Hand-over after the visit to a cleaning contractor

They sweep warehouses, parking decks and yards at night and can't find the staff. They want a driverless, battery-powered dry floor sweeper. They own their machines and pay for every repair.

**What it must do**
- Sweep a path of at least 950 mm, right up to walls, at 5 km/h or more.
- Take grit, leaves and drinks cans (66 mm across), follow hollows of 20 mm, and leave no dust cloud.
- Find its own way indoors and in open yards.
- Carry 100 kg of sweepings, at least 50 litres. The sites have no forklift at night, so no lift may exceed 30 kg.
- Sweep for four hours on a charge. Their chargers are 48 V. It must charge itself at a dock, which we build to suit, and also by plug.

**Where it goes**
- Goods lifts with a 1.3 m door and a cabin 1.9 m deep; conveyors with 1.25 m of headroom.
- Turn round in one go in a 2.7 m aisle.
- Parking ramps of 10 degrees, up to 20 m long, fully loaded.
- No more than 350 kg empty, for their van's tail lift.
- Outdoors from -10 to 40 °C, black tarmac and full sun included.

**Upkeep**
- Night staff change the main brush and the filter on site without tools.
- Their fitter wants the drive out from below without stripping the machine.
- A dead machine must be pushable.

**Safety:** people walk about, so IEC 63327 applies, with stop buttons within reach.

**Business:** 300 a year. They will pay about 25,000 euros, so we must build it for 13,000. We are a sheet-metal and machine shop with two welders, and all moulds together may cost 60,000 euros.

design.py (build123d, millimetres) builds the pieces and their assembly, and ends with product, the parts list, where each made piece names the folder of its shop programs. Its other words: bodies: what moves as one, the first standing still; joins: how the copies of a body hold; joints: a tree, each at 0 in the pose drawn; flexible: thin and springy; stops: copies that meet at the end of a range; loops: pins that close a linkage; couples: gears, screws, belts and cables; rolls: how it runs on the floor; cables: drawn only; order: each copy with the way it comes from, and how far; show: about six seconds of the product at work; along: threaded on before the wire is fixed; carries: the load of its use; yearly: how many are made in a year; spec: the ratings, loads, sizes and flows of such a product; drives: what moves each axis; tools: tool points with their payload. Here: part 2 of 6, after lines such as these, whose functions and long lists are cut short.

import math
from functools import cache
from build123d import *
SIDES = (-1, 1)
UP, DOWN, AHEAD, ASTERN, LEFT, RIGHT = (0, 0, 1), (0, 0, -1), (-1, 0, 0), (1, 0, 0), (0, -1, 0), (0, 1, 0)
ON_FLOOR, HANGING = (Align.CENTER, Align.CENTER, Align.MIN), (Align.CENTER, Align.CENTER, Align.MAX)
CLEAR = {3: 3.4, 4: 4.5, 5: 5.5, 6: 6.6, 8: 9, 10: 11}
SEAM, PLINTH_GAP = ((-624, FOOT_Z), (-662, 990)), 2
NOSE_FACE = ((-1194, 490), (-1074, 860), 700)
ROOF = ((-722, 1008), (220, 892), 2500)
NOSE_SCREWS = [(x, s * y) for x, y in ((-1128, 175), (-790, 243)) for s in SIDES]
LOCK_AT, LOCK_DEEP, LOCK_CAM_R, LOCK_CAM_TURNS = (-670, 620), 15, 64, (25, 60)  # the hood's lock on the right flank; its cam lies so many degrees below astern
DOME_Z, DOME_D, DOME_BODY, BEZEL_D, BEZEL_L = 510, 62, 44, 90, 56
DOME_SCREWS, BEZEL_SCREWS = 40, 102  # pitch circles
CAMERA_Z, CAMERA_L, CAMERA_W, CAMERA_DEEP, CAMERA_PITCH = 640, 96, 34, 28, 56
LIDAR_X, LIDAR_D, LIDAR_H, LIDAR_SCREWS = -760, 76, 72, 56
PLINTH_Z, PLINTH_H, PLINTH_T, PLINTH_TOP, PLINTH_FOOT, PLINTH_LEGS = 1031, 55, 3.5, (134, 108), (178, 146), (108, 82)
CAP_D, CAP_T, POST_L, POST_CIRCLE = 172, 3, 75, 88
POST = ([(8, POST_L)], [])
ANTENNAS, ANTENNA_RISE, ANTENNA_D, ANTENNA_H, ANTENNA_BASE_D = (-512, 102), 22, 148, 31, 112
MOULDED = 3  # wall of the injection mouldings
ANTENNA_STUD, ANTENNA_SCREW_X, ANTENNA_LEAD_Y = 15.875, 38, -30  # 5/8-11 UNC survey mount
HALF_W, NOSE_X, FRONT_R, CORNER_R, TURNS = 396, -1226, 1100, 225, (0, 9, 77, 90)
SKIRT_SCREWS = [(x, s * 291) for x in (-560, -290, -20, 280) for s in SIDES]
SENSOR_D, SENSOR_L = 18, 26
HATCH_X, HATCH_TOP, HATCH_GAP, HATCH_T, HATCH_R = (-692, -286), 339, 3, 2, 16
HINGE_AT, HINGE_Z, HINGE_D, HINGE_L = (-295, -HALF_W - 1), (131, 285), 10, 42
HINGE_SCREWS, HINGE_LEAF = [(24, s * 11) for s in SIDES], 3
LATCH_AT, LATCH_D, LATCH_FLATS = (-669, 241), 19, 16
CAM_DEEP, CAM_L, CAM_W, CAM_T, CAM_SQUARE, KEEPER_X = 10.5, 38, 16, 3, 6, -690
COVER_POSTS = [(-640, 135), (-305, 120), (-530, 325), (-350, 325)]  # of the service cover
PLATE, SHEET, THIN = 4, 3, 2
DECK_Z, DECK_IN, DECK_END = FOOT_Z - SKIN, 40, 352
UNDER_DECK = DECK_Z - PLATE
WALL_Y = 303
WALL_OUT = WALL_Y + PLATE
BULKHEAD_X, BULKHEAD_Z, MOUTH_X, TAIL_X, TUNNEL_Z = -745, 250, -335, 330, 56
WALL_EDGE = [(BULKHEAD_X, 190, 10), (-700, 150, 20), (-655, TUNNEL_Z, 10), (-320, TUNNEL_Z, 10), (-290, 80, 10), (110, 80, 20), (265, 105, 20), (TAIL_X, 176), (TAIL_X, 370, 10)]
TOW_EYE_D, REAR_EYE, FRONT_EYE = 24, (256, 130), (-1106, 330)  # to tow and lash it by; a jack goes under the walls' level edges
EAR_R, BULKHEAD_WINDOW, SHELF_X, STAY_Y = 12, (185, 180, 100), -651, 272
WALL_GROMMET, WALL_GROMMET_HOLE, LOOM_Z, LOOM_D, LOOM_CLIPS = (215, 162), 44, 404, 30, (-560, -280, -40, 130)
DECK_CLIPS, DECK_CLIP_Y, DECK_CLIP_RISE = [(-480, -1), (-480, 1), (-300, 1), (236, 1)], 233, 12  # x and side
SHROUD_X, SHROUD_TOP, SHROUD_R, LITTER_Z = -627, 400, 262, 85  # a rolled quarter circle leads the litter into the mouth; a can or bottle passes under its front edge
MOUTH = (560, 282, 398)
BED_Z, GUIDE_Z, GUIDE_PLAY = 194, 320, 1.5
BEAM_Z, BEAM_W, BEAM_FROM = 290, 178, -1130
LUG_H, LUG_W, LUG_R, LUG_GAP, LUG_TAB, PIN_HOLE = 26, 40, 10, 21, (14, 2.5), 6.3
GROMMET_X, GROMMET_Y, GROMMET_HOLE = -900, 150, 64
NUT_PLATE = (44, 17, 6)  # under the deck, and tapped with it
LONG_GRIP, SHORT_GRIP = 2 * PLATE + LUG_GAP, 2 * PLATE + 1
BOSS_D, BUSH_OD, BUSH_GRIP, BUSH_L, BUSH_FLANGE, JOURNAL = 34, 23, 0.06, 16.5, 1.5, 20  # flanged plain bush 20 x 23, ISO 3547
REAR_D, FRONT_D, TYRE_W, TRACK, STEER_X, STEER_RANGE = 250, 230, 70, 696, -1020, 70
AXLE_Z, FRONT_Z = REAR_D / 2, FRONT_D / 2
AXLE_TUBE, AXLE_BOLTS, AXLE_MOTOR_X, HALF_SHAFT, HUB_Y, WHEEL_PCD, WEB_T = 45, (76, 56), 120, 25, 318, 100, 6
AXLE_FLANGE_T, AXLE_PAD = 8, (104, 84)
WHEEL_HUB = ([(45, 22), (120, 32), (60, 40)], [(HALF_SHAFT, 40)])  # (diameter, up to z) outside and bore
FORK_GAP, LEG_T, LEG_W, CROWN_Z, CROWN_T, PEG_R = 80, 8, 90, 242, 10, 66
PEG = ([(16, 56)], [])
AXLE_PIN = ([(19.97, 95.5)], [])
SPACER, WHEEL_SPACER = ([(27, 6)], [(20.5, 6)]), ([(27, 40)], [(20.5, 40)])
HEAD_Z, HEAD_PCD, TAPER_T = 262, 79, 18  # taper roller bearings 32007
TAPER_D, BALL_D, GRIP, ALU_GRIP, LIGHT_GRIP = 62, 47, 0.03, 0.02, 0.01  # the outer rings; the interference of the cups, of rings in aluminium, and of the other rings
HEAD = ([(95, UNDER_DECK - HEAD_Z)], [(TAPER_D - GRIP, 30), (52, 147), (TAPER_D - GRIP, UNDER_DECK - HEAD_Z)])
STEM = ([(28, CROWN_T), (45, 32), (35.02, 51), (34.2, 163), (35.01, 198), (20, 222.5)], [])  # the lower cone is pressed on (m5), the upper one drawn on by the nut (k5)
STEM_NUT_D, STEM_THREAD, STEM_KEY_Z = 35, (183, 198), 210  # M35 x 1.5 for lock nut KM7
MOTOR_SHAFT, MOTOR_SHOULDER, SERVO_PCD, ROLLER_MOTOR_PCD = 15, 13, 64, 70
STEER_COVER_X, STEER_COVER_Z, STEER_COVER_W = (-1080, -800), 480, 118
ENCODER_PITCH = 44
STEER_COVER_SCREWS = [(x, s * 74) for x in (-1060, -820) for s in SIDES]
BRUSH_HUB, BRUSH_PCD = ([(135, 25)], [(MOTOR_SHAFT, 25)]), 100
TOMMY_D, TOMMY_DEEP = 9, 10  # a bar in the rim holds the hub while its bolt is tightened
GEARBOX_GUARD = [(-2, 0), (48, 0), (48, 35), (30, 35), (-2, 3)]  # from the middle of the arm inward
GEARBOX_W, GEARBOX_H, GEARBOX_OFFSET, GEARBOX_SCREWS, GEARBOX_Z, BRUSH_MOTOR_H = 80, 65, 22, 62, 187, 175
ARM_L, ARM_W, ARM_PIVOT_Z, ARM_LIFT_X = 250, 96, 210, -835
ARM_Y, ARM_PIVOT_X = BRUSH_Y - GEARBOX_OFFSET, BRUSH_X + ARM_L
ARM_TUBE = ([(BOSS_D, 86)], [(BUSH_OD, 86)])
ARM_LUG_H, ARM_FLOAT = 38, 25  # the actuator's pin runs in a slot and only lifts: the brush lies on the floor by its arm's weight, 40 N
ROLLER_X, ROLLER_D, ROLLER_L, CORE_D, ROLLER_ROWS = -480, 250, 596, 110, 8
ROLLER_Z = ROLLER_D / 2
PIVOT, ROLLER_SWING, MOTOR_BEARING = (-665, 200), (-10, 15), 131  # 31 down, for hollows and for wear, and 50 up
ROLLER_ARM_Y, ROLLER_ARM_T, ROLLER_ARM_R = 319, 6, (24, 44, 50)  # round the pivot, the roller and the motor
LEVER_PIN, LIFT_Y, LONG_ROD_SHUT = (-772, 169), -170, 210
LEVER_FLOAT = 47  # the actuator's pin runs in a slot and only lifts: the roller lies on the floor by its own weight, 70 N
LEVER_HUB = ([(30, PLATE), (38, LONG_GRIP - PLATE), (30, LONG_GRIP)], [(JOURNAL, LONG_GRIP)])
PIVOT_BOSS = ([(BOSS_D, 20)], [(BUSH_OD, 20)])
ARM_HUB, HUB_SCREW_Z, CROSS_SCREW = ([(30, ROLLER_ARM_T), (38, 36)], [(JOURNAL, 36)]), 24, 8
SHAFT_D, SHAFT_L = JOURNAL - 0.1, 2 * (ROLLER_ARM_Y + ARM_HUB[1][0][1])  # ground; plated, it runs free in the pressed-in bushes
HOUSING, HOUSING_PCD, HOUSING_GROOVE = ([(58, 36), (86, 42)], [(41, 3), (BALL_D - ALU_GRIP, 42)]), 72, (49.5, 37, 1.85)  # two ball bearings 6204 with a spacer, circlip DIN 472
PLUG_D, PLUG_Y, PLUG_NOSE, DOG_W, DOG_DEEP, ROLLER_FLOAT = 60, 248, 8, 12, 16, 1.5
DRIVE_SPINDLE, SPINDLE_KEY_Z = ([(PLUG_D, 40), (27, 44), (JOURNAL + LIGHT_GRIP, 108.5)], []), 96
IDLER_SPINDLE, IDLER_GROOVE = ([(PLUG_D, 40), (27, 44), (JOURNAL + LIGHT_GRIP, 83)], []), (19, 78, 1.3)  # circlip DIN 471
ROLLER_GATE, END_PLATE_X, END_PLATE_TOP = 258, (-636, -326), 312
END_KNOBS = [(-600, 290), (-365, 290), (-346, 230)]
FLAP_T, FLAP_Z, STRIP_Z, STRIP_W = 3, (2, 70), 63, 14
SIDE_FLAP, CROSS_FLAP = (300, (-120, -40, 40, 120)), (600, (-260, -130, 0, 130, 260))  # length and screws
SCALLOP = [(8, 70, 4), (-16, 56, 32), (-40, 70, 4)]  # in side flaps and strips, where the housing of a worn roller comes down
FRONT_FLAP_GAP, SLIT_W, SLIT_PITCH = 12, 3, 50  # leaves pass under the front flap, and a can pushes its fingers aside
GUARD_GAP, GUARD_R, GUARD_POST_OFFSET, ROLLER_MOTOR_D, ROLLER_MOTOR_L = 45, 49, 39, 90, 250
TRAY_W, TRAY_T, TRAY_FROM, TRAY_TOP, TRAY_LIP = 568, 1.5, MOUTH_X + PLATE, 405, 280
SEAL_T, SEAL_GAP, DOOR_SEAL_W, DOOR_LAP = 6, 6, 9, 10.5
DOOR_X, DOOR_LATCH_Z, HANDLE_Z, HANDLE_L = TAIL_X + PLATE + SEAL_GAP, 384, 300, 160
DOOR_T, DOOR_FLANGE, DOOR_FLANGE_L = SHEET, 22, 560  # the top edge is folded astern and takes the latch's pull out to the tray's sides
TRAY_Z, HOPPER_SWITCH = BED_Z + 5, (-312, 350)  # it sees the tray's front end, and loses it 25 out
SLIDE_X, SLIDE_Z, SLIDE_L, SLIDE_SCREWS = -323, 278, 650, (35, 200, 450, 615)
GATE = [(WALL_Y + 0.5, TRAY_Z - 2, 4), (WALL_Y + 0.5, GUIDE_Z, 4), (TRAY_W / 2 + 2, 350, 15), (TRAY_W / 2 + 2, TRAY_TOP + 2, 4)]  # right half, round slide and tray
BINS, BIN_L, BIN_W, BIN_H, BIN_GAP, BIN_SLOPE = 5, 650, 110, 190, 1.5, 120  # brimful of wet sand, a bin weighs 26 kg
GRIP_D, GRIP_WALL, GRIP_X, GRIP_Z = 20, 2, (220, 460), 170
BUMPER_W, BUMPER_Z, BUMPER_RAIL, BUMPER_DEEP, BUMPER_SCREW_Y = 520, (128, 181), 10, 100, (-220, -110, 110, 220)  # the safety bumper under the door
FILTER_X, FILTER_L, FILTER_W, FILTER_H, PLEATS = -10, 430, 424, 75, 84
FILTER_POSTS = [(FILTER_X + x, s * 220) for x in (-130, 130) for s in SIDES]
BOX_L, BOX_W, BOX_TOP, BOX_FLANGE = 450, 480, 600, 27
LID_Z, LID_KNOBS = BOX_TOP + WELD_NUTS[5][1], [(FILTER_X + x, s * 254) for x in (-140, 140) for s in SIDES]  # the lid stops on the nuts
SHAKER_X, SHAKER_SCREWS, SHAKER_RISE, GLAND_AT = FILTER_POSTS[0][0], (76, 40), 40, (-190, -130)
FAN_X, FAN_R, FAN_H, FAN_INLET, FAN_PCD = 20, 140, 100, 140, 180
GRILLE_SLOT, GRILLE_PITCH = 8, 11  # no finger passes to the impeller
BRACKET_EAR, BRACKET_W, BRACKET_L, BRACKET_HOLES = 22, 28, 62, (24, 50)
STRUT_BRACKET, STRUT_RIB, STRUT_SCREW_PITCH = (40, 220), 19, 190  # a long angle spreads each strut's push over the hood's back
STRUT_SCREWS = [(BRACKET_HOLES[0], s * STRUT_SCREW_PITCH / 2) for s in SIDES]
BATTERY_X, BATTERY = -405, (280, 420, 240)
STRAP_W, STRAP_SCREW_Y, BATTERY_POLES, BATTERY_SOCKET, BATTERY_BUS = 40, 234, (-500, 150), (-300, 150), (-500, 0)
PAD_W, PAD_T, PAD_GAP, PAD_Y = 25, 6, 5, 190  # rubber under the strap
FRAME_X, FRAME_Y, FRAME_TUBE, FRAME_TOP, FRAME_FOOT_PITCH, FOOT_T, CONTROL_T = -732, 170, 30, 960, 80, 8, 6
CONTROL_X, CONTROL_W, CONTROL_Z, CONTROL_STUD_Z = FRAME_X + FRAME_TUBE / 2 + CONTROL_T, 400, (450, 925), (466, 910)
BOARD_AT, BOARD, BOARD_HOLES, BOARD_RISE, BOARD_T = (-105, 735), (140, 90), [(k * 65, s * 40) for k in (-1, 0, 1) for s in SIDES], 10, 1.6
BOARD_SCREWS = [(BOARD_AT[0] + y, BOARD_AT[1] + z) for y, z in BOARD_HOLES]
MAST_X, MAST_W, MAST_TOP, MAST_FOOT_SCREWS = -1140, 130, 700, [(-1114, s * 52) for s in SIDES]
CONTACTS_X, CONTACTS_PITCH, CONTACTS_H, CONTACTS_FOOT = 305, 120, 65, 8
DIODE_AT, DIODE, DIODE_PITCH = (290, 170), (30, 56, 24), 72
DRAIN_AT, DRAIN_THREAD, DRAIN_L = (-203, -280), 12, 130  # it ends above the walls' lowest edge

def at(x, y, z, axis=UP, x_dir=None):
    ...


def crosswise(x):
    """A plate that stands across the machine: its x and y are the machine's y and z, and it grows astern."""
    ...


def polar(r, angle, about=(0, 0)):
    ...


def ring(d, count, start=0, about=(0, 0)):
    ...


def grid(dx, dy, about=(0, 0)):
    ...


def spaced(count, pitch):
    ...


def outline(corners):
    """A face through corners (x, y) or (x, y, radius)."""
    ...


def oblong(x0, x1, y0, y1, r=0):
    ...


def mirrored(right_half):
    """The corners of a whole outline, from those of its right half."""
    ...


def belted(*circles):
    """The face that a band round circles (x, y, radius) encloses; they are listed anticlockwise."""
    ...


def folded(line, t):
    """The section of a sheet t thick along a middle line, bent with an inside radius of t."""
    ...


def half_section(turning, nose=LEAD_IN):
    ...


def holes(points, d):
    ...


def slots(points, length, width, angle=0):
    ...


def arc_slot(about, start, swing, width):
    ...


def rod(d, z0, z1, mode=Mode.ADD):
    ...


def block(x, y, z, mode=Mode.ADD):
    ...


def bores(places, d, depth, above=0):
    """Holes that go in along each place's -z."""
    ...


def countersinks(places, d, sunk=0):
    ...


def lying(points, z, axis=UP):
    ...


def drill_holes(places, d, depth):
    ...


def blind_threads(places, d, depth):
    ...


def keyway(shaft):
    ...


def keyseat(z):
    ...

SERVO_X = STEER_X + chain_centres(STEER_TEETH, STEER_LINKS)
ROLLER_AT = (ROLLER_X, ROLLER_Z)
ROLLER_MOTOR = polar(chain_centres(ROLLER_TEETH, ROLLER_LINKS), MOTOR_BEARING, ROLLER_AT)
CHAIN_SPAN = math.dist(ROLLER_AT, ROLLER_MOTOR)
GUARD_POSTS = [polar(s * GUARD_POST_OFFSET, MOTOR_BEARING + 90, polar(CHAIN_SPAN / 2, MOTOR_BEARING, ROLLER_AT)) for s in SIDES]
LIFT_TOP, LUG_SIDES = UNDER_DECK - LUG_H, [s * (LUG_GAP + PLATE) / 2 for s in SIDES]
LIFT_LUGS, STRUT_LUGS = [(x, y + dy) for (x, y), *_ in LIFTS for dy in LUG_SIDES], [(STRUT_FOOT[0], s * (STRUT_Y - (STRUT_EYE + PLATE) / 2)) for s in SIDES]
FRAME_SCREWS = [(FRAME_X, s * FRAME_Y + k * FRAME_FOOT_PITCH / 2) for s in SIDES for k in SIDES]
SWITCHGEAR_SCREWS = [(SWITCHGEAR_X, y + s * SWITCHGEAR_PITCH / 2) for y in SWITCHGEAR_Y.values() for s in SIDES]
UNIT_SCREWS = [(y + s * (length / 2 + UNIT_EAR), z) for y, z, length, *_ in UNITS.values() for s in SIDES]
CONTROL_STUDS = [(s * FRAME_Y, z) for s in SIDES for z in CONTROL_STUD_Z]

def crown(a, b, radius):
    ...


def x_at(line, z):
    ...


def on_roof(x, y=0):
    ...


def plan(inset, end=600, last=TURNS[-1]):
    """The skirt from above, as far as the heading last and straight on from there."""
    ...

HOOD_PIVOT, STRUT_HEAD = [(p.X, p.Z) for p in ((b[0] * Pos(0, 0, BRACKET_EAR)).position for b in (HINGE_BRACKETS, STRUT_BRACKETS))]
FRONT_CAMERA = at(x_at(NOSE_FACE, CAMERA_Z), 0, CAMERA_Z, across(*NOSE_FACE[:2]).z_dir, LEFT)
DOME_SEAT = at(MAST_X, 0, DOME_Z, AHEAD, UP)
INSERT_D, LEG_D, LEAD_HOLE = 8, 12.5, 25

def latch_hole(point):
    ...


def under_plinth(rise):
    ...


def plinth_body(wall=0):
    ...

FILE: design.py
@cache
def make_plinth():
    roof, leg, outer, inner = under_plinth(PLINTH_GAP), PLINTH_Z - FRAME_TOP - PLATE, plinth_body(), plinth_body(MOULDED)
    with BuildPart() as plinth:
        add(outer)
        add(inner, mode=Mode.SUBTRACT)
        add(roof, mode=Mode.SUBTRACT)
        with Locations(*grid(*PLINTH_LEGS)):
            Cone(LEG_D / 2 - 0.7, LEG_D / 2, leg, align=HANGING)
            Cone(CLEAR[5] / 2 + 0.7, CLEAR[5] / 2, leg, align=HANGING, mode=Mode.SUBTRACT)
        bores(lying(ring(POST_CIRCLE, 3), 0), CLEAR[4], PLINTH_T)
        bores(lying(ring(LIDAR_SCREWS, 3, 60), 0), CLEAR[3], PLINTH_T)
        rod(LEAD_HOLE, -PLINTH_T, 0, Mode.SUBTRACT)
    return plinth.part


POST_THREADS = ([at(0, 0, 0, DOWN), at(0, 0, POST_L)], 4, 10)


def turned(turning, threads=None):
    with BuildPart() as piece:
        revolve(half_section(turning))
        if threads:
            blind_threads(*threads)
    return piece.part


@cache
def make_cap_post():
    return turned(POST, POST_THREADS)


@cache
def make_lidar_cap():
    with BuildPart() as cap:
        with BuildSketch():
            Circle(CAP_D / 2)
            holes(ring(POST_CIRCLE, 3), CLEAR[4])
        extrude(amount=CAP_T)
        countersinks(lying(ring(POST_CIRCLE, 3), CAP_T), 4)
    return cap.part


ROOF_FRAME = on_roof(ANTENNAS[0]).inverse()
ANTENNA_FACE = ROOF_FRAME * Pos(on_roof(ANTENNAS[0]).position) * Pos(0, 0, ANTENNA_RISE)  # level, on a base that stands square to the roof


def antenna_base_body(wall=0):
    with BuildPart() as body:
        with Locations(ANTENNA_FACE * Pos(0, 0, -wall)):
            Cone(ANTENNA_BASE_D / 2 + 8 - wall, ANTENNA_BASE_D / 2 - wall, 2 * ANTENNA_RISE, align=HANGING)
    return body.part


@cache
def make_antenna_base():
    outer, inner, screws = antenna_base_body(), antenna_base_body(MOULDED), [(s * ANTENNA_SCREW_X, 0) for s in SIDES]
    with BuildPart() as base:
        with Locations(*lying(screws, -1)):
            Cone(4, 4.6, 2 * ANTENNA_RISE, align=ON_FLOOR)
            Cone(1.7, 1.25, 2 * ANTENNA_RISE, align=ON_FLOOR, mode=Mode.SUBTRACT)
        add(outer, mode=Mode.INTERSECT)
        add(outer - inner)
        with Locations(ROOF_FRAME * Location(crown(*ROOF))):
            Cylinder(ROOF[2] + 0.1, 4000, mode=Mode.SUBTRACT)
        for y, d in ((0, ANTENNA_STUD + 1.2), (ANTENNA_LEAD_Y, 18)):
            bores([Pos((ANTENNA_FACE * Pos(0, y, -MOULDED / 2)).position)], d, 6, 6)
    return base.part


BEZEL_BORE = DOME_D / 2 + 2
BEZEL_SKIN = [(BEZEL_SCREWS / 2 + 5, 0), (BEZEL_SCREWS / 2 + 4.9, MOULDED), (BEZEL_D / 2, MOULDED, 1), (BEZEL_D / 2 - 1, BEZEL_L, 4), (BEZEL_BORE + 5, BEZEL_L, 4), (BEZEL_BORE, BEZEL_L - 7)]


@cache
def make_dome_bezel():
    r = BEZEL_D / 2 - MOULDED
    with BuildPart() as bezel:
        revolve(Plane.XZ * outline([*BEZEL_SKIN, (BEZEL_BORE, BEZEL_L - 9.5), (BEZEL_BORE + 1.5, BEZEL_L - 9.5), (BEZEL_BORE + 6, BEZEL_L - MOULDED), (r - 1, BEZEL_L - MOULDED), (r, 0)]))
        bores(lying(ring(BEZEL_SCREWS, 3, 60), MOULDED), CLEAR[3], MOULDED)
    return bezel.part


@cache
def make_sensor_mast():
    lean = (CAMERA_DEEP + SHEET / 2) / -Plane(FRONT_CAMERA).z_dir.X
    x, foot = MAST_X + SHEET / 2, DECK_Z + SHEET / 2
    knee = x_at([(z, x + lean) for x, z in NOSE_FACE[:2]], x)
    camera = FRONT_CAMERA * Pos(0, 0, -CAMERA_DEEP)
    with BuildPart() as mast:
        extrude(Plane.XZ * folded([(MAST_FOOT_SCREWS[0][0] + 14, foot), (x, foot), (x, knee), (x_at(NOSE_FACE, MAST_TOP) + lean, MAST_TOP)], SHEET), amount=MAST_W / 2, both=True)
        bores(lying(MAST_FOOT_SCREWS, DECK_Z + SHEET), CLEAR[6], SHEET)
        bores([DOME_SEAT * Pos(*p) for p in ring(DOME_SCREWS, 3, 60)] + [camera * Pos(0, s * CAMERA_PITCH / 2) for s in SIDES], CLEAR[3], SHEET)
        bores([DOME_SEAT * Pos(*p) for p in ring(BEZEL_SCREWS, 3, 60)], 3, SHEET)
        bores([DOME_SEAT, camera], 16, SHEET)
    return mast.part


@cache
def make_hood_bracket():
    with BuildPart() as bracket:
        extrude(Plane.XZ * folded([(PLATE / 2, BRACKET_EAR + EAR_R), (PLATE / 2, PLATE / 2), (BRACKET_L, PLATE / 2)], PLATE), amount=BRACKET_W / 2, both=True)
        fillet(bracket.edges().filter_by(Axis.X).group_by(Axis.Z)[-1], EAR_R)
        bores([at(PLATE, 0, BRACKET_EAR, ASTERN)], PIN_HOLE, PLATE)
        bores([at(x, 0, PLATE) for x in BRACKET_HOLES], CLEAR[6], PLATE)
    return bracket.part


@cache
def make_strut_bracket():
    (width, length), top = STRUT_BRACKET, BRACKET_EAR + EAR_R
    side = [(length / 2, 0), (length / 2, STRUT_RIB, 2), (EAR_R, STRUT_RIB, 2), (EAR_R, top, EAR_R - 1)]
    with BuildPart() as bracket:
        extrude(Plane.XZ * folded([(PLATE / 2, top), (PLATE / 2, PLATE / 2), (width, PLATE / 2)], PLATE), amount=length / 2, both=True)
        extrude(Plane.YZ * outline(mirrored(side)), amount=width, dir=ASTERN, mode=Mode.INTERSECT)
        fillet(bracket.edges().filter_by(Axis.Z).group_by(Axis.X)[-1], 6)
        bores([at(PLATE, 0, BRACKET_EAR, ASTERN)], PIN_HOLE, PLATE)
        bores(lying(STRUT_SCREWS, PLATE), CLEAR[6], PLATE)
    return bracket.part


@cache
def make_lock_cam():
    """It opens downward. The hood bears on a rim that runs round the lock's axis, so lifting cannot turn it open."""
    r, (first, last) = 4, LOCK_CAM_TURNS
    rim = [polar(LOCK_CAM_R - r, angle) for angle in (first, (first + last) / 2, last)]
    with BuildPart() as cam:
        with BuildSketch():
            add(belted((0, 0, CAM_W / 2), (*rim[0], r), (*rim[2], r)))
            SlotArc(Edge.make_three_point_arc(*rim), 2 * r)
            Rectangle(CAM_SQUARE + 0.1, CAM_SQUARE + 0.1, mode=Mode.SUBTRACT)
        extrude(amount=CAM_T)
    return cam.part


# ---------------------------------------------------------------- chassis
FILTER_GATE = (FILTER_X - FILTER_L / 2 + 15, FILTER_X + FILTER_L / 2 - 15, 15 - FILTER_W / 2, FILTER_W / 2 - 15, 10)
STRAP_SCREWS = [(BATTERY_X, s * STRAP_SCREW_Y) for s in SIDES]
HEAD_SCREWS, SERVO_SCREWS = ring(HEAD_PCD, 4, 45, (STEER_X, 0)), ring(SERVO_PCD, 4, 0, (SERVO_X, 0))  # clear of both strands, so that a key reaches them with the chain on
SIDE_FLAP_SCREWS, CROSS_FLAP_SCREWS = [(ROLLER_X + x, STRIP_Z) for x in SIDE_FLAP[1]], [(y, STRIP_Z) for y in CROSS_FLAP[1]]
CONTACT_SCREWS, DIODE_SCREWS = [(CONTACTS_X, s * CONTACTS_PITCH / 2) for s in SIDES], [(DIODE_AT[0], DIODE_AT[1] + s * DIODE_PITCH / 2) for s in SIDES]
RAIL_SCREWS, BUMPER_SCREWS = [(SLIDE_X + x, SLIDE_Z) for x in SLIDE_SCREWS], [(y, sum(BUMPER_Z) / 2) for y in BUMPER_SCREW_Y]
FRONT_RISE = LITTER_Z - TUNNEL_Z  # of the front flap's strip over the others
POST_X, CLIP_DROP = HINGE_AT[0] - HINGE_LEAF - PLATE, LOOM_D / 2 + 10
DECK_THREADS = {6: SKIRT_SCREWS + FILTER_POSTS + MAST_FOOT_SCREWS, 8: FRAME_SCREWS + STRAP_SCREWS}
DECK_CLIP_SCREWS = [(x, s * DECK_CLIP_Y) for x, s in DECK_CLIPS]
COVER_POST = ([(10, PLATE), (14, HALF_W - HATCH_T - WALL_Y)], [])
COVER_POST_THREADS = ([at(0, 0, COVER_POST[0][-1][1])], 6, 12)
STUD_HOLE = 7.5  # over the collar of an M5 weld stud
SEAT_PLAY = 0.2  # round a boss that is welded in a cut hole


@cache
def make_deck():
    with BuildPart() as deck:
        with BuildSketch():
            add(plan(DECK_IN, DECK_END))
            add(oblong(*FILTER_GATE), mode=Mode.SUBTRACT)
            holes([(STEER_X, 0)], TAPER_D)
            holes(HEAD_SCREWS, CLEAR[8])
            holes([(SERVO_X, 0)], 44)
            slots(SERVO_SCREWS, CLEAR[6] + 4, CLEAR[6])  # to tension the chain
            holes([(GROMMET_X, s * GROMMET_Y) for s in SIDES], GROMMET_HOLE)
            holes(STEER_COVER_SCREWS + SWITCHGEAR_SCREWS + DECK_CLIP_SCREWS, 4)
            holes(NOSE_SCREWS, CLEAR[6])
            for d, points in DECK_THREADS.items():
                holes(points, d)
            with Locations(*LIFT_LUGS, *STRUT_LUGS):
                Rectangle(LUG_TAB[0] + SEAT_PLAY, PLATE + SEAT_PLAY, mode=Mode.SUBTRACT)
        extrude(amount=PLATE)
    return deck.part


def nut_plate(d):
    length, width, t = NUT_PLATE
    with BuildPart() as plate:
        with BuildSketch():
            RectangleRounded(length, width, 3)
            holes([(0, 0)], d)
        extrude(amount=t)
    return plate.part


@cache
def make_nut_plate_m6():
    return nut_plate(6)


@cache
def make_nut_plate_m8():
    return nut_plate(8)


def axle_seat():
    slots([(0, AXLE_Z - 50)], 100 + AXLE_TUBE + 2, AXLE_TUBE + 2, 90)
    holes(grid(*AXLE_BOLTS, (0, AXLE_Z)), 8)  # tapped through wall and pad together


@cache
def make_axle_pad():
    with BuildPart() as pad:
        with BuildSketch():
            with Locations((0, AXLE_Z)):
                RectangleRounded(*AXLE_PAD, 8)
            axle_seat()
        extrude(amount=PLATE)
    return pad.part


def wall_blank():
    """What both walls have: the hood's ear, the axle's notch, the seats of the two pivots, a towing eye and the holes for a slide."""
    x, z = HOOD_PIVOT
    ear = [(x + EAR_R, UNDER_DECK - 10, 10), (x + EAR_R, z + EAR_R, EAR_R), (x - EAR_R, z + EAR_R, EAR_R), (x - EAR_R, UNDER_DECK, 4)]
    add(outline([*WALL_EDGE, *ear, (BULKHEAD_X, UNDER_DECK)]))
    axle_seat()
    holes([PIVOT, (ARM_PIVOT_X, ARM_PIVOT_Z)], BOSS_D + SEAT_PLAY)
    holes([HOOD_PIVOT], PIN_HOLE)
    holes([REAR_EYE], TOW_EYE_D)
    holes(RAIL_SCREWS, CLEAR[6])


@cache
def make_left_wall():
    with BuildPart() as wall:
        with BuildSketch():
            wall_blank()
            slots([(ROLLER_X, ROLLER_Z - 100 + 10)], 200 + ROLLER_GATE, ROLLER_GATE, 90)
            holes(END_KNOBS, CLEAR[6])
        extrude(amount=PLATE)
    return wall.part


@cache
def make_right_wall():
    with BuildPart() as wall:
        with BuildSketch():
            wall_blank()
            arc_slot(PIVOT, ROLLER_AT, ROLLER_SWING, HOUSING[0][0][0] + 6)
            arc_slot(PIVOT, ROLLER_MOTOR, ROLLER_SWING, ROLLER_MOTOR_D + 6)
            holes(SIDE_FLAP_SCREWS + [(x, LOOM_Z - CLIP_DROP) for x in LOOM_CLIPS], 4)
            holes(COVER_POSTS, COVER_POST[0][0][0] + SEAT_PLAY)
            holes([HOPPER_SWITCH], SENSOR_D + 0.5)
            holes([WALL_GROMMET], WALL_GROMMET_HOLE)
        extrude(amount=PLATE)
    return wall.part


@cache
def make_front_bulkhead():
    """Its foot is bent astern into a shelf, which takes the nose beam's pull out to the walls."""
    x, z = BULKHEAD_X + PLATE / 2, BULKHEAD_Z + PLATE / 2
    with BuildPart() as bulkhead:
        extrude(Plane.XZ * folded([(x, UNDER_DECK), (x, z), (SHELF_X, z)], PLATE), amount=WALL_Y, both=True)
        with BuildSketch(Plane(crosswise(BULKHEAD_X))):
            with Locations(*[(s * BULKHEAD_WINDOW[0], (BULKHEAD_Z + UNDER_DECK) / 2) for s in SIDES]):
                SlotOverall(*BULKHEAD_WINDOW[1:])
        extrude(amount=PLATE, mode=Mode.SUBTRACT)
    return bulkhead.part


@cache
def make_gusset():
    """In the shelf's corner, in line with a web of the nose beam."""
    with BuildPart() as gusset:
        extrude(outline([(6, 0), (51, 0), (51, 6), (6, 66), (0, 66), (0, 6)]), amount=PLATE)
    return gusset.part


@cache
def make_tube_stay():
    """A saddle between the shelf and the inner end of a brush arm's tube."""
    r, rear = BOSS_D / 2 + 6, SHELF_X - 9
    with BuildPart() as stay:
        with BuildSketch():
            add(outline([(ARM_PIVOT_X - r, ARM_PIVOT_Z), (ARM_PIVOT_X + r, ARM_PIVOT_Z), (rear, BULKHEAD_Z - 6), (rear, BULKHEAD_Z), (BULKHEAD_X + 2 * PLATE, BULKHEAD_Z), (ARM_PIVOT_X - r, BULKHEAD_Z - 4)]))
            holes([(ARM_PIVOT_X, ARM_PIVOT_Z)], BOSS_D + SEAT_PLAY)
        extrude(amount=PLATE)
    return stay.part


@cache
def make_cover_post():
    return turned(COVER_POST, COVER_POST_THREADS)


@cache
def make_hopper_guide():
    """It lies over a slide, and keeps the dirt off it."""
    y = TRAY_W / 2 + GUIDE_PLAY
    with BuildPart() as guide:
        extrude(outline([(TRAY_FROM + 6, y, 6), (TAIL_X - 6, y, 6), (TAIL_X - 6, WALL_Y), (TRAY_FROM + 6, WALL_Y)]), amount=PLATE)
    return guide.part


@cache
def make_mouth_bulkhead():
    with BuildPart() as bulkhead:
        with BuildSketch():
            add(oblong(-WALL_Y, WALL_Y, TUNNEL_Z, UNDER_DECK))
            add(oblong(-MOUTH[0] / 2, MOUTH[0] / 2, *MOUTH[1:], 10), mode=Mode.SUBTRACT)
            holes(CROSS_FLAP_SCREWS, 4)
        extrude(amount=PLATE)
    return bulkhead.part


@cache
def make_shroud():
    outer, inner = [[(SHROUD_X - k, LITTER_Z), (SHROUD_X - k, SHROUD_TOP + k, SHROUD_R + k), (MOUTH_X, SHROUD_TOP + k)] for k in (PLATE / 2, -PLATE / 2)]
    with BuildPart() as shroud:
        extrude(Plane.XZ * outline(outer + inner[::-1]), amount=WALL_Y, both=True)
        bores([at(SHROUD_X - PLATE / 2, y, z + FRONT_RISE, AHEAD) for y, z in CROSS_FLAP_SCREWS], 4, PLATE)
    return shroud.part


@cache
def make_nose_beam():
    y, z = (BEAM_W - PLATE) / 2, BEAM_Z + PLATE / 2
    with BuildPart() as beam:
        extrude(crosswise(BEAM_FROM) * folded([(-y, UNDER_DECK), (-y, z), (y, z), (y, UNDER_DECK)], PLATE), amount=BULKHEAD_X - BEAM_FROM)
        with BuildSketch(Plane.XY.offset(BEAM_Z)):
            with Locations((STEER_X, 0)):
                Circle(HEAD[0][0][0] / 2 + SEAT_PLAY)
            with Locations((SERVO_X, 0)):
                Circle(46)
            SlotArc(Edge.make_three_point_arc(*[polar(PEG_R, 180 + k * (STEER_RANGE + 2), (STEER_X, 0)) for k in (-1, 0, 1)]), PEG[0][0][0] + 2)  # the steering stops
        extrude(amount=PLATE, mode=Mode.SUBTRACT)
        bores([at(FRONT_EYE[0], BEAM_W / 2, FRONT_EYE[1], RIGHT)], TOW_EYE_D, BEAM_W)
    return beam.part


@cache
def make_hopper_bed():
    with BuildPart() as bed:
        with BuildSketch():
            add(oblong(TRAY_FROM, TAIL_X, -WALL_Y, WALL_Y))
            holes(CONTACT_SCREWS + DIODE_SCREWS, 4)
            holes([DRAIN_AT], DRAIN_THREAD)
        extrude(amount=PLATE)
    return bed.part


def tail_gate(grow=0):
    with BuildSketch(mode=Mode.PRIVATE) as gate:
        add(outline(mirrored(GATE)))
        if grow:
            offset(amount=grow)
    return gate.sketch


@cache
def make_tail_frame():
    """Its sides lie on the walls' ends, below the hood's ears; its foot carries the bumper."""
    y, foot, shoulder = GATE[0][0] + DOOR_LAP, BUMPER_W / 2, WALL_EDGE[-1][1] - 10
    edge, gate = [(foot, BUMPER_Z[0], 6), (foot, WALL_EDGE[-2][1], 6), (y, WALL_EDGE[-2][1], 6), (y, shoulder, 6), (WALL_Y, shoulder), (WALL_Y, UNDER_DECK)], tail_gate()
    with BuildPart() as frame:
        with BuildSketch():
            add(outline(mirrored(edge)))
            add(gate, mode=Mode.SUBTRACT)
            holes(BUMPER_SCREWS, CLEAR[6])
        extrude(amount=PLATE)
    return frame.part


def lug_blank(height):
    add(outline([(-LUG_W / 2, 0), (LUG_W / 2, 0), (LUG_R, height + LUG_R, LUG_R - 2), (-LUG_R, height + LUG_R, LUG_R - 2)]))
    add(oblong(-LUG_TAB[0] / 2, LUG_TAB[0] / 2, -LUG_TAB[1], 0))  # finds its slot for welding


@cache
def make_lug():
    with BuildPart() as lug:
        with BuildSketch():
            lug_blank(LUG_H)
            holes([(0, LUG_H)], PIN_HOLE)
        extrude(amount=PLATE)
    return lug.part


@cache
def make_arm_lug():
    with BuildPart() as lug:
        with BuildSketch():
            lug_blank(ARM_LUG_H)
            slots([(0, ARM_LUG_H - ARM_FLOAT / 2)], ARM_FLOAT + PIN_HOLE, PIN_HOLE, 90)
        extrude(amount=PLATE)
    return lug.part


@cache
def make_hinge_post():
    with BuildPart() as post:
        with BuildSketch():
            top, bottom, tip = HINGE_Z[1] + HINGE_L / 2 + 2, HINGE_Z[0] - HINGE_L / 2 - 2, HINGE_AT[1] + 11
            add(outline([(tip, bottom, 4), (-WALL_OUT, bottom), (-WALL_OUT, top), (tip, top, 4)]))
            holes([(HINGE_AT[1] + y, z + dz) for z in HINGE_Z for y, dz in HINGE_SCREWS], 4)
        extrude(amount=PLATE)
    return post.part


@cache
def make_hatch_keeper():
    z, slot = LATCH_AT[1], CAM_DEEP - HALF_W - 0.5
    with BuildPart() as keeper:
        with BuildSketch():
            add(outline([(HATCH_T - HALF_W, z - 20, 2), (-WALL_OUT, z - 12), (-WALL_OUT, z + 24), (slot + CAM_T + 4, z + 12), (slot + CAM_T + 1, z + 6), (slot + CAM_T + 1, z - CAM_W / 2),
                         (slot, z - CAM_W / 2), (slot, z + 6), (slot - 3, z + 12), (HATCH_T - HALF_W, z + 12, 2)]))
        extrude(amount=PLATE)
    return keeper.part


@cache
def make_pivot_boss():
    return turned(PIVOT_BOSS)


@cache
def make_arm_tube():
    return turned(ARM_TUBE)


@cache
def make_filter_box_wall():
    x, y = (BOX_L - THIN) / 2, (BOX_W - THIN) / 2
    with BuildPart() as wall:
        extrude(folded([(-x + THIN / 2, y), (x, y), (x, -y - THIN / 2)], THIN), amount=BOX_TOP - PLATE - DECK_Z)
    return wall.part


def lid_outline():
    return oblong(FILTER_X - BOX_L / 2 - 14, FILTER_X + BOX_L / 2 + 14, -BOX_W / 2 - BOX_FLANGE, BOX_W / 2 + BOX_FLANGE, 16)


def box_gate(grow):
    x, y = BOX_L / 2 - THIN + grow, BOX_W / 2 - THIN + grow
    return oblong(FILTER_X - x, FILTER_X + x, -y, y, THIN + grow)


@cache
def make_filter_box_rim():
    with BuildPart() as rim:
        with BuildSketch():
            add(lid_outline())
            add(box_gate(0), mode=Mode.SUBTRACT)
            holes(LID_KNOBS, CLEAR[5])
        extrude(amount=PLATE)
    return rim.part


@cache
def make_battery_stop():
    with BuildPart() as tray:
        with BuildSketch():
            RectangleRounded(BATTERY[0] + 22, BATTERY[1] + 22, 10)
            RectangleRounded(BATTERY[0] + 2, BATTERY[1] + 2, 4, mode=Mode.SUBTRACT)
            add(oblong(-STRAP_W / 2 - 2, STRAP_W / 2 + 2, -BATTERY[1], BATTERY[1]), mode=Mode.SUBTRACT)
            add(oblong(-BATTERY[0], 0, -BATTERY[1], BATTERY[1]), mode=Mode.SUBTRACT)
        extrude(amount=PLATE)
    return tray.part


# ---------------------------------------------------------------- wheels and steering
HEAD_THREADS = (lying(ring(HEAD_PCD, 4, 45), HEAD[0][0][1]), 8, 18)
STEM_THREADS = ([at(0, 0, STEM[0][-1][1])], 8, 16)
AXLE_PIN_THREADS = ([at(0, 0, 0, DOWN), at(0, 0, AXLE_PIN[0][0][1])], 8, 18)


@cache
def make_wheel_hub():
    with BuildPart() as hub:
        revolve(half_section(WHEEL_HUB))
        keyway(HALF_SHAFT)
        bores(lying(ring(WHEEL_PCD, 4, 45), WHEEL_HUB[0][1][1]), 10, WHEEL_HUB[0][1][1])
    return hub.part


@cache
def make_steering_head():
    return turned(HEAD, HEAD_THREADS)


@cache
def make_steering_stem():
    with BuildPart() as stem:
        revolve(half_section(STEM))
        blind_threads(*STEM_THREADS)
        keyseat(STEM_KEY_Z)
    return stem.part


@cache
def make_fork_crown():
    y = FORK_GAP / 2 + LEG_T + 6
    with BuildPart() as crown_plate:
        with BuildSketch():
            add(outline([(-PEG_R - 16, -16, 10), (-LEG_W / 2 - 6, -y, 10), (LEG_W / 2 + 6, -y, 6), (LEG_W / 2 + 6, y, 6), (-LEG_W / 2 - 6, y, 10), (-PEG_R - 16, 16, 10)]))
            holes([(0, 0)], STEM[0][0][0] + SEAT_PLAY)
            holes([(-PEG_R, 0)], PEG[0][0][0] + SEAT_PLAY)
        extrude(amount=CROWN_T)
    return crown_plate.part


@cache
def make_fork_leg():
    with BuildPart() as leg:
        with BuildSketch():
            add(outline([(-22, -26, 20), (22, -26, 20), (LEG_W / 2, CROWN_Z - FRONT_Z), (-LEG_W / 2, CROWN_Z - FRONT_Z)]))
            holes([(0, 0)], JOURNAL + SEAT_PLAY)
        extrude(amount=LEG_T)
    return leg.part


@cache
def make_stop_peg():
    return turned(PEG)


@cache
def make_axle_pin():
    return turned(AXLE_PIN, AXLE_PIN_THREADS)


@cache
def make_spacer():
    return turned(SPACER)


@cache
def make_wheel_spacer():
    return turned(WHEEL_SPACER)


@cache
def make_steering_cover():
    y, foot, top, edge = STEER_COVER_W / 2 - THIN / 2, DECK_Z + THIN / 2, STEER_COVER_Z - THIN / 2, STEER_COVER_SCREWS[1][1] + 10
    with BuildPart() as cover:
        extrude(crosswise(STEER_COVER_X[0]) * folded([(-edge, foot), (-y, foot), (-y, top), (y, top), (y, foot), (edge, foot)], THIN), amount=STEER_COVER_X[1] - STEER_COVER_X[0])
        front, back, low = STEER_COVER_X[0] - 2 * THIN, STEER_COVER_X[1] + 2 * THIN, DECK_Z + PLATE
        extrude(Plane.XZ * folded([(front, low), (front, top), (back, top), (back, low)], THIN), amount=y - 2 * THIN, both=True)  # the ends keep fingers from the chain
        bores(lying(STEER_COVER_SCREWS, DECK_Z + THIN), CLEAR[5], THIN)  # wide, to centre the encoder
        bores([at(STEER_X, 0, STEER_COVER_Z)], 16, THIN)
        bores([at(STEER_X, s * ENCODER_PITCH / 2, STEER_COVER_Z) for s in SIDES], CLEAR[3], THIN)
    return cover.part

# ---------------------------------------------------------------- side brushes and roller
@cache
def make_brush_arm():
    y, web, flange_from = (ARM_W - SHEET) / 2, GEARBOX_Z - ARM_PIVOT_Z, -ARM_L - 17
    with BuildPart() as arm:
        extrude(crosswise(flange_from) * folded([(-y, 22), (-y, web - SHEET / 2), (y, web - SHEET / 2), (y, 22)], SHEET), amount=22 - flange_from)
        extrude(Plane.XZ * outline([(flange_from, web - SHEET), (22, web - SHEET), (22, 22, 20), (-70, 22, 40), (-120, -4, 40), (flange_from, -4, 6)]), amount=ARM_W, both=True, mode=Mode.INTERSECT)
        extrude(Pos(0, 0, web - SHEET) * oblong(-ARM_L - GEARBOX_W / 2, -ARM_L, -GEARBOX_W / 2, GEARBOX_W / 2, 8), amount=SHEET)
        with BuildSketch(Plane.XY.offset(web - SHEET)):
            SlotOverall(100, 16)  # the wall passes here
            with Locations((-ARM_L, 0)):
                SlotOverall(2 * GEARBOX_OFFSET + 22, 22, rotation=90)  # one arm serves left and right
            with Locations(*grid(GEARBOX_SCREWS, GEARBOX_SCREWS, (-ARM_L, 0))):
                Circle(CLEAR[6] / 2)
            with Locations(*[(ARM_LIFT_X - ARM_PIVOT_X, dy) for dy in LUG_SIDES]):
                Rectangle(LUG_TAB[0] + SEAT_PLAY, PLATE + SEAT_PLAY)
        extrude(amount=SHEET, mode=Mode.SUBTRACT)
        bores([at(0, ARM_W / 2, 0, RIGHT)], JOURNAL + SEAT_PLAY, ARM_W)
    return arm.part


@cache
def make_gearbox_guard():
    with BuildPart() as guard:
        extrude(outline(GEARBOX_GUARD), amount=SHEET)
    return guard.part


TOMMY_HOLE = at(BRUSH_HUB[0][0][0] / 2, 0, BRUSH_HUB[0][0][1] / 2, ASTERN)


@cache
def make_brush_hub():
    with BuildPart() as hub:
        revolve(half_section(BRUSH_HUB))
        keyway(MOTOR_SHAFT)
        bores(lying(ring(BRUSH_PCD, 4, 45), BRUSH_HUB[0][0][1]), 6, BRUSH_HUB[0][0][1])
        drill_holes([TOMMY_HOLE], TOMMY_D, TOMMY_DEEP)
    return hub.part


CROSS_SCREWS = [(-ROLLER_ARM_Y - HUB_SCREW_Z, ASTERN), (LIFT_Y, AHEAD), (ROLLER_ARM_Y + HUB_SCREW_Z, DOWN)]  # y, and where the head points; the lever's lies on the shaft's neutral plane
SHAFT_PLACE, CROSS_HOLE = at(PIVOT[0], 0, PIVOT[1], RIGHT), CROSS_SCREW + 0.1
CROSS_HOLES = [SHAFT_PLACE.inverse() * at(PIVOT[0], y, PIVOT[1], way) * Pos(0, 0, JOURNAL / 2) for y, way in CROSS_SCREWS]
HOUSING_SCREWS, MOTOR_SCREWS = ring(HOUSING_PCD, 4, 45, ROLLER_AT), ring(ROLLER_MOTOR_PCD, 4, MOTOR_BEARING, ROLLER_MOTOR)
SPINDLE_THREADS = ([at(0, 0, DRIVE_SPINDLE[0][-1][1])], 8, 16)


@cache
def make_pivot_shaft():
    with BuildPart() as shaft:
        rod(SHAFT_D, -SHAFT_L / 2, SHAFT_L / 2)
        chamfer(shaft.edges().filter_by(GeomType.CIRCLE), 1)
        bores(CROSS_HOLES, CROSS_HOLE, JOURNAL)
    return shaft.part


def pinned_hub(turning, z):
    r = turning[0][1][0] / 2
    with BuildPart() as hub:
        revolve(half_section(turning))
        bores([at(r, 0, z, ASTERN)], CROSS_HOLE, r)
        bores([at(-r, 0, z, AHEAD)], CROSS_SCREW, r)
    return hub.part


@cache
def make_arm_hub():
    return pinned_hub(ARM_HUB, HUB_SCREW_Z)


@cache
def make_lever_hub():
    return pinned_hub(LEVER_HUB, LONG_GRIP / 2)


def roller_arm_holes():
    holes([PIVOT], ARM_HUB[0][0][0] + SEAT_PLAY)
    holes([ROLLER_AT], HOUSING[0][0][0] + SEAT_PLAY)
    holes(HOUSING_SCREWS, 6)


@cache
def make_drive_arm():
    with BuildPart() as arm:
        with BuildSketch():
            add(belted(*[(*point, r) for point, r in zip((PIVOT, ROLLER_AT, ROLLER_MOTOR), ROLLER_ARM_R)]))
            roller_arm_holes()
            holes([ROLLER_MOTOR], 44)
            slots(MOTOR_SCREWS, CLEAR[6] + 4, CLEAR[6], MOTOR_BEARING)  # to tension the chain
            holes(GUARD_POSTS, 6)
        extrude(amount=ROLLER_ARM_T)
    return arm.part


@cache
def make_idler_arm():
    with BuildPart() as arm:
        with BuildSketch():
            add(belted(*[(*point, r) for point, r in zip((PIVOT, ROLLER_AT), ROLLER_ARM_R)]))
            roller_arm_holes()
        extrude(amount=ROLLER_ARM_T)
    return arm.part


@cache
def make_lift_lever():
    x, z = LEVER_PIN
    with BuildPart() as lever:
        with BuildSketch():
            add(belted((*PIVOT, ROLLER_ARM_R[0]), (x, z + LEVER_FLOAT, 12), (x, z, 12)))
            holes([PIVOT], ARM_HUB[0][0][0] + SEAT_PLAY)
            slots([(x, z + LEVER_FLOAT / 2)], LEVER_FLOAT + PIN_HOLE, PIN_HOLE, 90)
        extrude(amount=PLATE)
    return lever.part


@cache
def make_bearing_housing():
    d, z, width = HOUSING_GROOVE
    with BuildPart() as housing:
        revolve(half_section(HOUSING))
        rod(d, z, z + width, Mode.SUBTRACT)
        bores(lying(ring(HOUSING_PCD, 4, 45), HOUSING[0][1][1]), CLEAR[6], HOUSING[0][1][1] - HOUSING[0][0][1])
    return housing.part


def dog_slot():
    block((-PLUG_D, PLUG_D), (-DOG_W / 2, DOG_W / 2), (0, DOG_DEEP), Mode.SUBTRACT)


@cache
def make_drive_spindle():
    with BuildPart() as spindle:
        revolve(half_section(DRIVE_SPINDLE, PLUG_NOSE))
        blind_threads(*SPINDLE_THREADS)
        keyseat(SPINDLE_KEY_Z)
        dog_slot()
    return spindle.part


@cache
def make_idler_spindle():
    d, z, width = IDLER_GROOVE
    with BuildPart() as spindle:
        revolve(half_section(IDLER_SPINDLE, PLUG_NOSE))
        revolve(Plane.XZ * oblong(d / 2, JOURNAL, z, z + width), mode=Mode.SUBTRACT)
        dog_slot()
    return spindle.part


@cache
def make_chain_guard():
    """A pan with eight sides, from the roller at the origin to the motor along x."""
    corners = [Vector(x + CHAIN_SPAN * (x > 0), y) for x, y in ring(2 * GUARD_R / math.cos(math.pi / 8), 8, 22.5)]
    flange = folded([(-THIN, THIN / 2), (1.5 * THIN, THIN / 2), (1.5 * THIN, GUARD_GAP)], THIN)
    with BuildPart() as guard:
        extrude(outline([(p.X, p.Y) for p in corners]), amount=THIN)
        for a, b in zip(corners, corners[1:] + corners[:1]):
            extrude(Plane((a + b) / 2, x_dir=(b - a).cross(Vector(UP)), z_dir=a - b) * flange, amount=(b - a).length / 2 - THIN, both=True)
        bores([at(CHAIN_SPAN / 2, s * GUARD_POST_OFFSET, THIN) for s in SIDES], CLEAR[6], THIN)
    return guard.part


@cache
def make_end_plate():
    with BuildPart() as plate:
        with BuildSketch():
            add(oblong(*END_PLATE_X, TUNNEL_Z, END_PLATE_TOP, 8))
            arc_slot(PIVOT, ROLLER_AT, ROLLER_SWING, HOUSING[0][0][0] + 6)
            holes(END_KNOBS, CLEAR[6])
            holes(SIDE_FLAP_SCREWS, CLEAR[4])
        extrude(amount=SHEET)
    return plate.part


def strip_edge(flap, low, high, top=(), foot=()):
    x = flap[0] / 2
    return [(-x, low, 2), *foot, (x, low, 2), (x, high, 2), *top, (-x, high, 2)]


def slit(x, low):
    top, r = STRIP_Z - STRIP_W, SLIT_W / 2
    return [(x - r, low, 1), (x - r, top, r), (x + r, top, r), (x + r, low, 1)]


STRIP_EDGES, FINGER_Z = (STRIP_Z - STRIP_W / 2, STRIP_Z + STRIP_W / 2), FRONT_FLAP_GAP - FRONT_RISE
SLITS = [corner for x in range(SLIT_PITCH, CROSS_FLAP[0], SLIT_PITCH) for corner in slit(x - CROSS_FLAP[0] / 2, FINGER_Z)]
SIDE_FLAP_EDGE, FRONT_FLAP_EDGE = strip_edge(SIDE_FLAP, *FLAP_Z, top=SCALLOP), strip_edge(CROSS_FLAP, FINGER_Z, FLAP_Z[1], foot=SLITS)


def strip(flap, edge, t):
    with BuildPart() as piece:
        with BuildSketch():
            add(outline(edge))
            holes([(x, STRIP_Z) for x in flap[1]], CLEAR[4])
        extrude(amount=t)
    return piece.part


@cache
def make_side_flap():
    return strip(SIDE_FLAP, SIDE_FLAP_EDGE, FLAP_T)


@cache
def make_front_flap():
    return strip(CROSS_FLAP, FRONT_FLAP_EDGE, FLAP_T)


@cache
def make_cross_flap():
    return strip(CROSS_FLAP, strip_edge(CROSS_FLAP, *FLAP_Z), FLAP_T)


@cache
def make_side_strip():
    return strip(SIDE_FLAP, strip_edge(SIDE_FLAP, *STRIP_EDGES, top=SCALLOP), THIN)


@cache
def make_cross_strip():
    return strip(CROSS_FLAP, strip_edge(CROSS_FLAP, *STRIP_EDGES), THIN)


# ---------------------------------------------------------------- hopper and filter
HANDLE_SCREWS = [(s * HANDLE_L / 2, HANDLE_Z) for s in SIDES]
FAN_SCREWS, SHAKER_STUDS = ring(FAN_PCD, 4, 45, (FAN_X, 0)), grid(*SHAKER_SCREWS, (SHAKER_X, 0))


@cache
def make_hopper_tray():
    y, z = (TRAY_W - TRAY_T) / 2, TRAY_Z + TRAY_T / 2
    with BuildPart() as tray:
        extrude(crosswise(TRAY_FROM) * folded([(-y, TRAY_TOP), (-y, z), (y, z), (y, TRAY_TOP)], TRAY_T), amount=DOOR_X - TRAY_FROM)
        bores([at(x, TRAY_W / 2, z, RIGHT) for x, z in RAIL_SCREWS], CLEAR[6], TRAY_W)
    return tray.part


@cache
def make_hopper_lip():
    """One stands at each end of the bins, and takes their weight out to the slides."""
    y, z = TRAY_W / 2 - TRAY_T, TRAY_Z + TRAY_T
    with BuildPart() as lip:
        extrude(outline([(-y, z, TRAY_T), (y, z, TRAY_T), (y, TRAY_LIP), (-y, TRAY_LIP)]), amount=TRAY_T)
    return lip.part


@cache
def make_hopper_door():
    edge, hole = tail_gate(DOOR_LAP), Pos(0, DOOR_LATCH_Z) * Rot(0, 0, 90) * latch_hole((0, 0))
    top = GATE[-1][1] + DOOR_LAP
    fold = top + 1.5 * DOOR_T
    with BuildPart() as door:
        with BuildSketch():
            add(edge)
            add(hole, mode=Mode.SUBTRACT)
            holes(HANDLE_SCREWS, CLEAR[6])
        extrude(amount=DOOR_T)
        extrude(Plane.YZ * folded([(top - DOOR_T, DOOR_T / 2), (fold, DOOR_T / 2), (fold, DOOR_FLANGE)], DOOR_T), amount=DOOR_FLANGE_L / 2, both=True)
        fillet(door.edges().filter_by(Axis.Y).group_by(Axis.Z)[-1], 4)
    return door.part


@cache
def make_bin_pan():
    t, front = TRAY_T / 2, TRAY_LIP - TRAY_Z - TRAY_T
    with BuildPart() as pan:
        extrude(Plane.XZ * folded([(t, front), (t, t), (BIN_L - t, t), (BIN_L - t, BIN_H)], TRAY_T), amount=BIN_W / 2 - TRAY_T, both=True)
    return pan.part


@cache
def make_bin_side():
    r, front = 2 * TRAY_T, TRAY_LIP - TRAY_Z - TRAY_T
    with BuildPart() as side:
        with BuildSketch():
            add(outline([(0, 0, r), (BIN_L, 0, r), (BIN_L, BIN_H), (BIN_SLOPE, BIN_H, 40), (0, front)]))
            holes([(x, GRIP_Z) for x in GRIP_X], GRIP_D + SEAT_PLAY)
        extrude(amount=TRAY_T)
    return side.part


@cache
def make_bin_grip():
    with BuildPart() as grip:
        rod(GRIP_D, 0, BIN_W)
        rod(GRIP_D - 2 * GRIP_WALL, 0, BIN_W, Mode.SUBTRACT)
    return grip.part


@cache
def make_filter_clamp():
    """The bar between its windows carries the shaker and lies across all the pleats."""
    x0, x1, y0, y1, r = FILTER_GATE
    with BuildPart() as clamp:
        with BuildSketch():
            add(oblong(x0 - 15, x1 + 15, y0 - 35, y1 + 35, r))
            for window in ((x0, SHAKER_X - 50), (SHAKER_X + 50, x1)):
                add(oblong(*window, y0, y1, r), mode=Mode.SUBTRACT)
            holes(FILTER_POSTS, CLEAR[6])
        extrude(amount=SHEET)
    return clamp.part


@cache
def make_filter_lid():
    with BuildPart() as lid:
        with BuildSketch():
            add(lid_outline())
            for y in spaced(FAN_INLET // GRILLE_PITCH, GRILLE_PITCH):
                slots([(FAN_X, y)], math.sqrt(FAN_INLET ** 2 - 4 * y ** 2), GRILLE_SLOT)
            holes(FAN_SCREWS, CLEAR[6])
            holes(LID_KNOBS, CLEAR[5])
            holes([GLAND_AT], 16.5)
        extrude(amount=SHEET)
    return lid.part


@cache
def make_lid_gasket():
    with BuildPart() as gasket:
        with BuildSketch():
            add(box_gate(9))
            add(box_gate(0), mode=Mode.SUBTRACT)
        extrude(amount=SEAL_T)
    return gasket.part


# ---------------------------------------------------------------- battery strap, sensor frame and controls
UPRIGHT_L, CROSS_TUBE_L, TUBE_WALL = FRAME_TOP - FRAME_TUBE - DECK_Z - FOOT_T, 2 * FRAME_Y + FRAME_TUBE + 10, 2


@cache
def make_battery_strap():
    y, foot, top, edge = BATTERY[1] / 2 + PLATE / 2 + 3, PLATE / 2, BATTERY[2] + PAD_GAP + PLATE / 2, STRAP_SCREW_Y + 13
    with BuildPart() as strap:
        extrude(Plane.YZ * folded([(-edge, foot), (-y, foot), (-y, top), (y, top), (y, foot), (edge, foot)], PLATE), amount=STRAP_W / 2, both=True)
        bores([at(0, s * STRAP_SCREW_Y, PLATE) for s in SIDES], CLEAR[8], PLATE)
    return strap.part


def tube(length):
    with BuildSketch(mode=Mode.PRIVATE) as section:
        RectangleRounded(FRAME_TUBE, FRAME_TUBE, 2 * TUBE_WALL)
        RectangleRounded(FRAME_TUBE - 2 * TUBE_WALL, FRAME_TUBE - 2 * TUBE_WALL, TUBE_WALL, mode=Mode.SUBTRACT)
    extrude(section.sketch, amount=length)


@cache
def make_frame_upright():
    with BuildPart() as upright:
        tube(UPRIGHT_L)
    return upright.part


@cache
def make_frame_beam():
    with BuildPart() as beam:
        tube(CROSS_TUBE_L)
    return beam.part


@cache
def make_frame_foot():
    with BuildPart() as foot:
        with BuildSketch():
            RectangleRounded(FRAME_TUBE + 12, FRAME_FOOT_PITCH + 24, 6)
            holes([(0, s * FRAME_FOOT_PITCH / 2) for s in SIDES], CLEAR[8])
        extrude(amount=FOOT_T)
    return foot.part


@cache
def make_lidar_plate():
    with BuildPart() as plate:
        with BuildSketch():
            RectangleRounded(PLINTH_LEGS[0] + 24, PLINTH_LEGS[1] + 24, 10)
            holes(grid(*PLINTH_LEGS), CLEAR[5])
            holes([(0, 0)], LEAD_HOLE)
        extrude(amount=PLATE)
    return plate.part


@cache
def make_control_plate():
    with BuildPart() as plate:
        with BuildSketch():
            add(oblong(-CONTROL_W / 2, CONTROL_W / 2, *CONTROL_Z, 10))
            holes(CONTROL_STUDS, STUD_HOLE)
            holes(UNIT_SCREWS, 4)
            holes(BOARD_SCREWS, 3)
        extrude(amount=CONTROL_T)
    return plate.part


@cache
def make_vehicle_board():
    with BuildPart() as board:
        with BuildSketch():
            Rectangle(*BOARD)
            holes(BOARD_HOLES, 3.2)
        extrude(amount=BOARD_T)
    return board.part


# ---------------------------------------------------------------- standard parts
def section(*corners):
    revolve(Plane.XZ * outline(corners))


def hexagon(flats, z0, z1, mode=Mode.ADD):
    extrude(Pos(0, 0, z0) * outline(ring(flats / math.cos(math.pi / 6), 6)), amount=z1 - z0, dir=UP, mode=mode)


def shank(d, length):
    return [(0, -length), (0.4 * d, -length), (d / 2, 0.1 * d - length)]


@cache
def make_button_screw(d, length):
    head, k, key = {3: (5.7, 1.65, 2), 4: (7.6, 2.2, 2.5), 5: (9.5, 2.75, 3), 6: (10.5, 3.3, 4), 8: (14, 4.4, 5)}[d]
    with BuildPart() as screw:
        section(*shank(d, length), (d / 2, 0), (head / 2, 0), (head / 2, 0.25 * k), (0.42 * head, 0.6 * k), (0.23 * head, k), (0, k))
        hexagon(key, 0.3 * k, k, Mode.SUBTRACT)
    return screw.part
